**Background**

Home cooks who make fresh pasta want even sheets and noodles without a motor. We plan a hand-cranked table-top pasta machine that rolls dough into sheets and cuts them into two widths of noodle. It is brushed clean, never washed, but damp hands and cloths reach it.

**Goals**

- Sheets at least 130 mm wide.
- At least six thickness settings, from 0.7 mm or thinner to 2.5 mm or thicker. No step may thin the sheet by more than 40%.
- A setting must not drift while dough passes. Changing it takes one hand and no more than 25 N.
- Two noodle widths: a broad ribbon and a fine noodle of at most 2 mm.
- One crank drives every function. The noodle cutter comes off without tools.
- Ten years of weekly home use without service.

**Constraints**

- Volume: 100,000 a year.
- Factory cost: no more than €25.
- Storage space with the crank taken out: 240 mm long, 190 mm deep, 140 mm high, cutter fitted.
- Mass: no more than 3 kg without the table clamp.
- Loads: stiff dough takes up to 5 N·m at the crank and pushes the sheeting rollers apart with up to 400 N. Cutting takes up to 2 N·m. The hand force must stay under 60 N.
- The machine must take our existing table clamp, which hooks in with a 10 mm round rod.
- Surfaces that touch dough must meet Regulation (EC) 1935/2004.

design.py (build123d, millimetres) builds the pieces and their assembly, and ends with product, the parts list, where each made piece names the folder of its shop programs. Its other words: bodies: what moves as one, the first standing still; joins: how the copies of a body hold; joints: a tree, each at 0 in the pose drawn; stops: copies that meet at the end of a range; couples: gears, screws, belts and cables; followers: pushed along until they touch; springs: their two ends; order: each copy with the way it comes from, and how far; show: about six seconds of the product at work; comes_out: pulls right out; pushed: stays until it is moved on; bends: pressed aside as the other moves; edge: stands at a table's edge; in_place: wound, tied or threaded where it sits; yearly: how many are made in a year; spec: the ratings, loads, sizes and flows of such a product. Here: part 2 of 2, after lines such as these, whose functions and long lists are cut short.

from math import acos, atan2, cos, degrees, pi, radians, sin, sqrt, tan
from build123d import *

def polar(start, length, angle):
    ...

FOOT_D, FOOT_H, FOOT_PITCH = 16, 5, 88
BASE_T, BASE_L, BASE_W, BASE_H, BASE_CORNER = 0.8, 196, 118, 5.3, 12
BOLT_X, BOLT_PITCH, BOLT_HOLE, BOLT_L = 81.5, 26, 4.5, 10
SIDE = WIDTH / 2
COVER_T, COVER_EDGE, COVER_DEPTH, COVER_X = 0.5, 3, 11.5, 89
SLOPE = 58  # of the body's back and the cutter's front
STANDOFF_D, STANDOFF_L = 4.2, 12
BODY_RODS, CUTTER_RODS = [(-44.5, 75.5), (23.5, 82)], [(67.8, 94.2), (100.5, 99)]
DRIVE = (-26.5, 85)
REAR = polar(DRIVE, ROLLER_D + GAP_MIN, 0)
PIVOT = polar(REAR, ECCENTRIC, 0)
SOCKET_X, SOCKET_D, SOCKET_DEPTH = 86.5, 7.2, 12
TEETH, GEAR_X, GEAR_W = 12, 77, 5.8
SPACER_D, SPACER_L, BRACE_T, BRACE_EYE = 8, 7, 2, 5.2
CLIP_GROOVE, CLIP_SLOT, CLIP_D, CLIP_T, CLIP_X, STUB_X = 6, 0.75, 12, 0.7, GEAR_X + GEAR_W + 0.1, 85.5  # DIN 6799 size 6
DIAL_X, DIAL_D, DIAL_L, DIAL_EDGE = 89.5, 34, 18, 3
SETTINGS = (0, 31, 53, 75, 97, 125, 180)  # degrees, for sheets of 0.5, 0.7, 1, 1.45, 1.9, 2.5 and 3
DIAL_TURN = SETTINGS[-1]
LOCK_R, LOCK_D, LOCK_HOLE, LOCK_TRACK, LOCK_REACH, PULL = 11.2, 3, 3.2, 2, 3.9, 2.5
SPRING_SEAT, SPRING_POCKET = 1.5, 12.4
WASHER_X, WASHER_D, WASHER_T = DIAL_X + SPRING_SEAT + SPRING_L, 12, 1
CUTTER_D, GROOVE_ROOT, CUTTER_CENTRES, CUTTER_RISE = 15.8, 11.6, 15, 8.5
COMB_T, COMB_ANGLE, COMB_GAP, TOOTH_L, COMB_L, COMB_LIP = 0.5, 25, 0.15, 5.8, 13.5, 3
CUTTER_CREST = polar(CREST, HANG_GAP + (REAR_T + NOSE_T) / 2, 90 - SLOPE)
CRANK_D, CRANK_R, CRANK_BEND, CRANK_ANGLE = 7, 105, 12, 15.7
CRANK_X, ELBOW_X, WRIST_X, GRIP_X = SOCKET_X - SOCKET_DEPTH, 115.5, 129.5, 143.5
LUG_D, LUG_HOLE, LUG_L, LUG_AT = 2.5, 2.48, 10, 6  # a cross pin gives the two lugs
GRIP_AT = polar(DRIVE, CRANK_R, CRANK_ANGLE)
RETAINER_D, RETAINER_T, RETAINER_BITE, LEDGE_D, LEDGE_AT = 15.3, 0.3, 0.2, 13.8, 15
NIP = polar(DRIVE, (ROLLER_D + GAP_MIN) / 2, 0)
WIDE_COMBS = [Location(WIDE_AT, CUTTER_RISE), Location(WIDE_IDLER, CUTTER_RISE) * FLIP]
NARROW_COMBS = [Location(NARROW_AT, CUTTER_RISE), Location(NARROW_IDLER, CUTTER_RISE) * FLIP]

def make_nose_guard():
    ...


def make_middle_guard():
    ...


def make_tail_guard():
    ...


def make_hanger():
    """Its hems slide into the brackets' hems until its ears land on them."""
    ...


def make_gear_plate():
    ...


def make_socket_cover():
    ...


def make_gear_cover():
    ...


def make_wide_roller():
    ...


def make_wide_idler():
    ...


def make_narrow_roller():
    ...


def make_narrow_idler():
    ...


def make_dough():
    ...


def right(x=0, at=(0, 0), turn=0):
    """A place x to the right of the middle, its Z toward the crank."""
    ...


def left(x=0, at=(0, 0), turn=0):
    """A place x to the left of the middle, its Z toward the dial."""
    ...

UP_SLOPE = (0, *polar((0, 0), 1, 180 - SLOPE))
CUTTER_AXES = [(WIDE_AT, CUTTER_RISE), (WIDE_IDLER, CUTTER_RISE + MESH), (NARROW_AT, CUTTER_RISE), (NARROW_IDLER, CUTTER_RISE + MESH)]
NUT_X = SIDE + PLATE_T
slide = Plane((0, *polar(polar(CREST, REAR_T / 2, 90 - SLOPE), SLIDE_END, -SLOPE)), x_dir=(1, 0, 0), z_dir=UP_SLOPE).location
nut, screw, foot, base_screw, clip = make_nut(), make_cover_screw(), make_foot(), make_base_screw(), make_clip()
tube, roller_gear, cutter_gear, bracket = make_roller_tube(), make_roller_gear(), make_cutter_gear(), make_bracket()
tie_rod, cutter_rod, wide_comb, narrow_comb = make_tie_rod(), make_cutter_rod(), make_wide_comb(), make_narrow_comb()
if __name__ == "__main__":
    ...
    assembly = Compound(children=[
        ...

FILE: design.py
        right(-SIDE) * make_gear_plate(),  # Gear plate-1
        right(COVER_X) * make_socket_cover(),  # Socket cover-1
        right(-COVER_X) * make_gear_cover(),  # Gear cover-1
        *[right(0, at) * cutter_rod for at in CUTTER_RODS],  # Cutter rod
        *[side(NUT_X, at) * nut for side in (right, left) for at in CUTTER_RODS],  # Cutter nut
        right() * make_nose_guard(),  # Nose guard-1
        right() * make_middle_guard(),  # Middle guard-1

        right() * make_tail_guard(),  # Tail guard-1
        slide * make_hanger(),  # Hanger-1
        right(0, *CUTTER_AXES[0]) * make_wide_roller(),  # Wide roller-1
        right(0, *CUTTER_AXES[1]) * make_wide_idler(),  # Wide idler-1
        right(0, *CUTTER_AXES[2]) * make_narrow_roller(),  # Narrow roller-1
        right(0, *CUTTER_AXES[3]) * make_narrow_idler(),  # Narrow idler-1
        *[right() * place * wide_comb for place in WIDE_COMBS],  # Wide comb
        *[right() * place * narrow_comb for place in NARROW_COMBS],  # Narrow comb
        *[left(GEAR_X, at, turn) * cutter_gear for at, turn in CUTTER_AXES],  # Cutter gear
        *[left(CLIP_X, at, turn + 90) * clip for at, turn in CUTTER_AXES],  # Clip
        right() * make_dough(),  # Dough-1
    ])


def made(material, finish, *names, **more):
    return {name: {"folder": name.lower().replace(" ", "_"), "material": material, "finish": finish, **more} for name in names}


def bought(what, *names, **more):
    return {name: {"bought": what, **more} for name in names}


def copies(name, *numbers):
    return [f"{name}-{n}" for n in numbers]


def put(way, travel, *names):
    return {"put": [name if name[-1].isdigit() or name[0] == "@" else name + "-1" for name in names], "from": way, "travel": travel}


def group(name, first, *steps):
    return {"group": name, "steps": [{"put": [first]}, *steps]}


def hinge(name, on, moves, at, **more):
    return {"name": name, "type": "hinge", "on": on, "moves": moves, "at": [0, *at], "axis": LEFT, **more}


def thread(male, d, pitch, start, end):
    return {"male": male, "d": d, "pitch": pitch, "from": [0, 0, start], "to": [0, 0, end]}


LEFT, RIGHT, ABOVE, BELOW, BEHIND = [-1, 0, 0], [1, 0, 0], [0, 0, 1], [0, 0, -1], [0, 1, 0]
OFF_SLOPE = (0, *polar((0, 0), 1, 90 - SLOPE))
# The fasteners are bought in stainless: wet dough and a wiped worktop reach them, and zinc would be eaten beside chrome and 430
A2 = dict(material="stainless steel 304", finish="stainless steel")
SPRING_STAINLESS = dict(material="stainless spring steel 301", finish="stainless steel")


def cutter_pair(name, combs):
    """Two cutting rollers are meshed, and take their combs, before they go into the plate."""
    along = (0, *polar((0, 0), 1, CUTTER_RISE))
    ways = [(0, *polar((0, 0), 1, CUTTER_RISE - 90 + lean)) for lean in (-COMB_ANGLE, COMB_ANGLE)]
    return group(name.lower() + " pair", f"{name} roller-1", put(along, 20, f"{name} idler"),
                 *[put(way, 20, comb) for way, comb in zip(ways, combs)])


product = {
    "name": "Pasta machine",
    "yearly": 100000,
    "pieces": {
        # These are mirror polished, not plated
        **made("stainless steel 430", "chrome", "Base", "Crank cover", "Dial cover", "Socket cover", "Gear cover",
               "Front guard", "Apron", "Middle guard", "Tail guard"),
        **made("stainless steel 430", "stainless steel", "Wide comb", "Narrow comb", "Scraper bar"),
        **made("stainless spring steel 301", "stainless steel", "Front scraper", "Rear scraper", flexible=True),
        **made("steel DC01", "chrome", "Crank plate", "Dial plate", "Socket plate", "Gear plate"),
        **made("steel DC01", "chrome", "Bracket", "Hanger"),  # a grade that takes the tight hems
        **made("structural steel S355", "nickel", "Brace", "Rail"),
        **made("cold-heading steel C10C", "nickel", "Tie rod", "Cutter rod", "Lock pin"),
        **made("mild steel S235", "chrome", "Roller tube"),
        # The turned pieces touch food, so their steel has no lead
        **made("steel C45", "nickel", "Socket plug", "Drive plug", "Hub plug", "Bush plug", "Spindle"),
        **made("steel C45", "chrome", "Wide roller", "Wide idler", "Narrow roller", "Narrow idler"),
        **made("sintered steel", "steel", "Roller gear", "Cutter gear"),
        **made("zinc", "chrome", "Dial"),
        **made("ABS", "chrome", "Dial cap"),
        **made("stainless spring steel 301", "stainless steel", "Dial spring"),
        **made("structural steel S355", "chrome", "Rear guard", "Nose guard", "Crank"),
        **made("ABS", "black plastic", "Grip", "Grip cap"),
        **bought("ISO4032 M4", "Base nut", "Rod nut", "Cutter nut", **A2),  # set with threadlocker
        **bought("ISO4035 M4", "Brace nut", **A2),
        **bought("ISO10511 M4", "Dial nut", **A2),
        **bought(f"ISO7045 M4x{BOLT_L}", "Base screw", **A2),
        **bought("ISO 7046 M3x8 countersunk cross-recess screw, A2", "Cover screw", **A2,
                 threads=[thread(True, 3, 0.5, -1.5, -8)]),
        **bought(f"STANDOFF M3x{STANDOFF_L}", "Standoff", material="stainless steel 303", finish="stainless steel"),
        **bought(f"round steel spacer M4 x {SPACER_L}, plain, outside {SPACER_D}", "Spacer", **A2),
        **bought(f"hardened dowel pin {LUG_D} m6 x {LUG_L}, steel, ISO 8734", "Crank pin", material="hardened steel, 60 HRC",
                 finish="ground steel"),
        **bought("large or penny washer ISO7093 M4, 12 x 1, A2", "Dial washer", **A2),
        **bought(f"push-on retaining washer {CRANK_D} x {RETAINER_D}", "Retainer", **SPRING_STAINLESS, flexible=True),
        **bought(f"DIN6799 {CLIP_GROOVE}", "Clip", **SPRING_STAINLESS),
        **bought(f"FOOT {FOOT_D}x{FOOT_H}", "Foot"),
        **bought("sheet of fresh pasta dough", "Dough", material="dough", finish="#e9bd2f plastic", grams=30, prop=True, flexible=True),
    },
    "bodies": {
        "frame": ["Base-1"],
        "drive roller": ["Roller tube-1", "Socket plug-1", "Drive plug-1", "Roller gear-1"],
        "crank": ["Crank-1", "Crank pin-1", "Retainer-1"],
        "grip": ["Grip-1", "Grip cap-1"],
        "spindle": ["Spindle-1", "Dial washer-1", "Dial nut-1", "Dial spring-1"],
        "dial": ["Dial-1", "Dial cap-1"],
        "rear roller": ["Roller tube-2", "Bush plug-1", "Hub plug-1", "Roller gear-2"],
        "cutter": ["Socket plate-1", "Gear plate-1", "Socket cover-1", "Gear cover-1", "Nose guard-1", "Middle guard-1",
                   "Tail guard-1", "Hanger-1", *copies("Cutter rod", 1, 2), *copies("Cutter nut", 1, 2, 3, 4),
                   *copies("Standoff", 3, 4), *copies("Cover screw", 3, 4), *copies("Wide comb", 1, 2), *copies("Narrow comb", 1, 2)],
        **{name.lower(): [f"{name}-1", f"Cutter gear-{n}", f"Clip-{n}"]
           for n, name in enumerate(("Wide roller", "Wide idler", "Narrow roller", "Narrow idler"), 1)},
    },

    "joins": [
        *[[f"Foot-{n}", f"Rail-{(n + 1) // 2}", "glue"] for n in (1, 2, 3, 4)],  # self-adhesive
        # Self-clinching: their heads, which are not drawn, are swaged into the plates
        *[[f"Standoff-{n}", f"{plate} plate-1", "press"] for n, plate in enumerate(("Crank", "Dial", "Socket", "Gear"), 1)],
        # A light fit centres each plug without yielding the tube, and a short knurl holds it
        *[[plug + " plug-1", f"Roller tube-{n}", "press"] for plug, n in (("Socket", 1), ("Drive", 1), ("Bush", 2), ("Hub", 2))],
        *[[bracket, "Rear guard-1", "weld"] for bracket in copies("Bracket", 1, 2)],  # laser seams from behind, on a gauge
        ["Front scraper-1", "Scraper bar-1", "weld"], ["Rear scraper-1", "Scraper bar-2", "weld"],  # a laser seam along the far edge
        ["Hanger-1", "Nose guard-1", "weld"],  # laser seams from behind, along its upper and lower edge
        *[[comb, plate + " plate-1", "press"] for comb in copies("Wide comb", 1, 2) + copies("Narrow comb", 1, 2)
          for plate in ("Socket", "Gear")],  # by the corners of their tabs
        ["Lock pin-1", "Brace-1", "weld"],  # projection weld, before plating
        ["Dial cap-1", "Dial-1", "snap"], ["Crank pin-1", "Crank-1", "press"],
        ["Retainer-1", "Crank-1", "press"],  # its teeth bend and bite, and are drawn flat
        ["Dough-1", "Base-1", "rests"],
        ["Grip cap-1", "Grip-1", "weld"],  # ultrasonic; the cap's ridge melts into the grip's end face
    ],

    "joints": [
        hinge("crank", "frame", "drive roller", DRIVE, holds_by="hand"),
        # The same crank is moved to either socket of the cutter; it is listed in this one only
        {"name": "crank out", "type": "slide", "on": "drive roller", "moves": "crank", "at": [SOCKET_X, *DRIVE], "axis": RIGHT,
         "range": [0, 20], "comes_out": True},
        {**hinge("grip", "crank", "grip", GRIP_AT), "at": [GRIP_X, *GRIP_AT]},
        hinge("gap", "frame", "spindle", PIVOT, range=[0, DIAL_TURN], after={"pull": PULL}, holds_by=["Dial-1", "Lock pin-1"]),
        {"name": "pull", "type": "slide", "on": "spindle", "moves": "dial", "at": [-DIAL_X, *PIVOT], "axis": LEFT, "range": [0, PULL]},
        hinge("rear roller", "spindle", "rear roller", REAR),
        {"name": "cutter off", "type": "slide", "on": "frame", "moves": "cutter", "at": [0, *CUTTER_CREST], "axis": UP_SLOPE,
         "range": [0, 45], "comes_out": True},
        *[hinge(name, "cutter", name, at) for name, (at, _) in zip(("wide roller", "wide idler", "narrow roller", "narrow idler"), CUTTER_AXES)],
    ],
    "stops": [
        {"joint": "crank out", "at": 0, "between": ["Crank-1", "Socket plug-1"]},
        {"joint": "pull", "at": 0, "between": ["Dial-1", "Spindle-1"]},
        {"joint": "pull", "at": PULL, "between": ["Dial-1", "Dial washer-1"]},
        *[{"joint": "gap", "at": at, "between": ["Dial-1", "Lock pin-1"]} for at in (0, DIAL_TURN)],
        {"joint": "cutter off", "at": 0, "between": ["Hanger-1", "Bracket-1"]},
    ],
    "couples": [
        {"follows": "wide idler", "drive": "wide roller", "ratio": -1, "between": ["Cutter gear-2", "Cutter gear-1"]},
        {"follows": "narrow idler", "drive": "narrow roller", "ratio": -1, "between": ["Cutter gear-4", "Cutter gear-3"]},
    ],
    # It stands by itself. For cranking, a table clamp in the leg's hole holds it down; that accessory is left out
    "edge": [1, 0, BASE_L / 2 + 2],
    # The rear roller is geared 1:1 to the drive roller; the dial moves their centres, so it follows by the touch of the teeth
    "followers": [{"joint": "rear roller", "between": ["Roller gear-2", "Roller gear-1"], "pushed": True}],
    "bends": [["Rear scraper-1", "Roller tube-2"]],
    "springs": [{"copy": "Dial spring-1", "from": ["dial", [-DIAL_X - SPRING_SEAT, *PIVOT]], "to": ["spindle", [-WASHER_X, *PIVOT]]}],
    "order": [
        group("drive roller", "Roller tube-1", put(RIGHT, 20, "Socket plug"), put(LEFT, 20, "Drive plug")),
        group("rear roller", "Roller tube-2", put(RIGHT, 20, "Bush plug"), put(LEFT, 20, "Hub plug"), put(LEFT, 180, "Spindle")),
        group("rear guard", "Rear guard-1", put(OFF_SLOPE, 10, "Bracket-1", "Bracket-2")),
        group("front scraper", "Scraper bar-1", put(ABOVE, 10, "Front scraper")),
        group("rear scraper", "Scraper bar-2", put(ABOVE, 10, "Rear scraper")),
        group("dial plate", "Dial plate-1", put(RIGHT, 15, "Standoff-2")),
        group("brace", "Brace-1", put(LEFT, 10, "Lock pin")),
        {"put": ["Crank plate-1"]},
        put(LEFT, 15, "Standoff-1"),
        put(LEFT, 10, "Tie rod-1", "Tie rod-2"), put(RIGHT, 10, "Rod nut-1", "Rod nut-2"),
        put(LEFT, 180, "@drive roller"), put(LEFT, 200, "@rear roller"),
        put(LEFT, 180, "@front scraper"), put(LEFT, 180, "@rear scraper"),
        put(LEFT, 180, "Front guard", "Apron"), put(LEFT, 180, "@rear guard"),
        put(LEFT, 40, "@dial plate"),
        put(LEFT, 30, "Roller gear-1"), put(LEFT, 35, "Roller gear-2"), put(LEFT, 15, "Spacer-1", "Spacer-2"),
        put(LEFT, 30, "@brace"), put(LEFT, 10, "Brace nut-1", "Brace nut-2"),
        put(BELOW, 20, "Base"), put(BELOW, 10, "Rail-1", "Rail-2"), put(BELOW, 15, *copies("Base screw", 1, 2, 3, 4)),
        *[{"put": copies("Base nut", *pair), "path": [[0, 0, BOLT_L], [out, 0, 0]]} for pair, out in (((1, 2), 20), ((3, 4), -20))],
        put(BELOW, 15, *copies("Foot", 1, 2, 3, 4)),
        put(RIGHT, 30, "Crank cover"), put(RIGHT, 12, "Cover screw-1"), put(LEFT, 35, "Dial cover"), put(LEFT, 12, "Cover screw-2"),
        *[put(LEFT, 25, name) for name in ("Dial", "Dial spring", "Dial washer", "Dial nut", "Dial cap")],
        cutter_pair("Wide", copies("Wide comb", 1, 2)), cutter_pair("Narrow", copies("Narrow comb", 1, 2)),
        group("nose guard", "Nose guard-1", put([-v for v in OFF_SLOPE], 10, "Hanger")),
        group("gear plate", "Gear plate-1", put(RIGHT, 15, "Standoff-4")),
        group("cutter", "Socket plate-1", put(LEFT, 15, "Standoff-3"),
              put(LEFT, 10, "Cutter rod-1", "Cutter rod-2"), put(RIGHT, 10, "Cutter nut-1", "Cutter nut-2"),
              put(LEFT, 180, "@wide pair"), put(LEFT, 180, "@narrow pair"), put(LEFT, 180, "@nose guard"),
              put(LEFT, 180, "Middle guard", "Tail guard"), put(LEFT, 20, "@gear plate"), put(LEFT, 10, "Cutter nut-3", "Cutter nut-4"),
              *[put(LEFT, 15, gear) for gear in copies("Cutter gear", 1, 2, 3, 4)],
              *[put((0, *polar((0, 0), 1, turn - 90)), 12, f"Clip-{n}") for n, (_, turn) in enumerate(CUTTER_AXES, 1)],
              put(RIGHT, 20, "Socket cover"), put(RIGHT, 12, "Cover screw-3"), put(LEFT, 20, "Gear cover"), put(LEFT, 12, "Cover screw-4")),
        put(UP_SLOPE, 40, "@cutter"),
        group("crank", "Crank-1", put((0, *polar((0, 0), 1, CRANK_ANGLE + 180)), 12, "Crank pin"),
              put(RIGHT, 70, "Grip"), put(RIGHT, 70, "Retainer"), put(RIGHT, 20, "Grip cap")),
        put(RIGHT, 20, "@crank"),
        {"put": ["Dough-1"], "in_place": "threaded"},
    ],
    "spec": {
        "grams": 2650,
        "loads": [{"joint": "crank", "newton_metres": 5}, {"joint": "wide roller", "newton_metres": 2},
                  {"joint": "narrow roller", "newton_metres": 2},
                  {"on": "Roller tube-2", "newtons": 400, "way": BEHIND, "at": [0, *NIP]}],
    },
    "show": [
        {"move": {"pull": PULL}, "seconds": 0.4},
        {"move": {"gap": SETTINGS[4]}, "seconds": 1},
        {"move": {"pull": 0}, "seconds": 0.4},
        {"move": {"crank": 1080}, "seconds": 4.2, "steady": True},
    ],
}
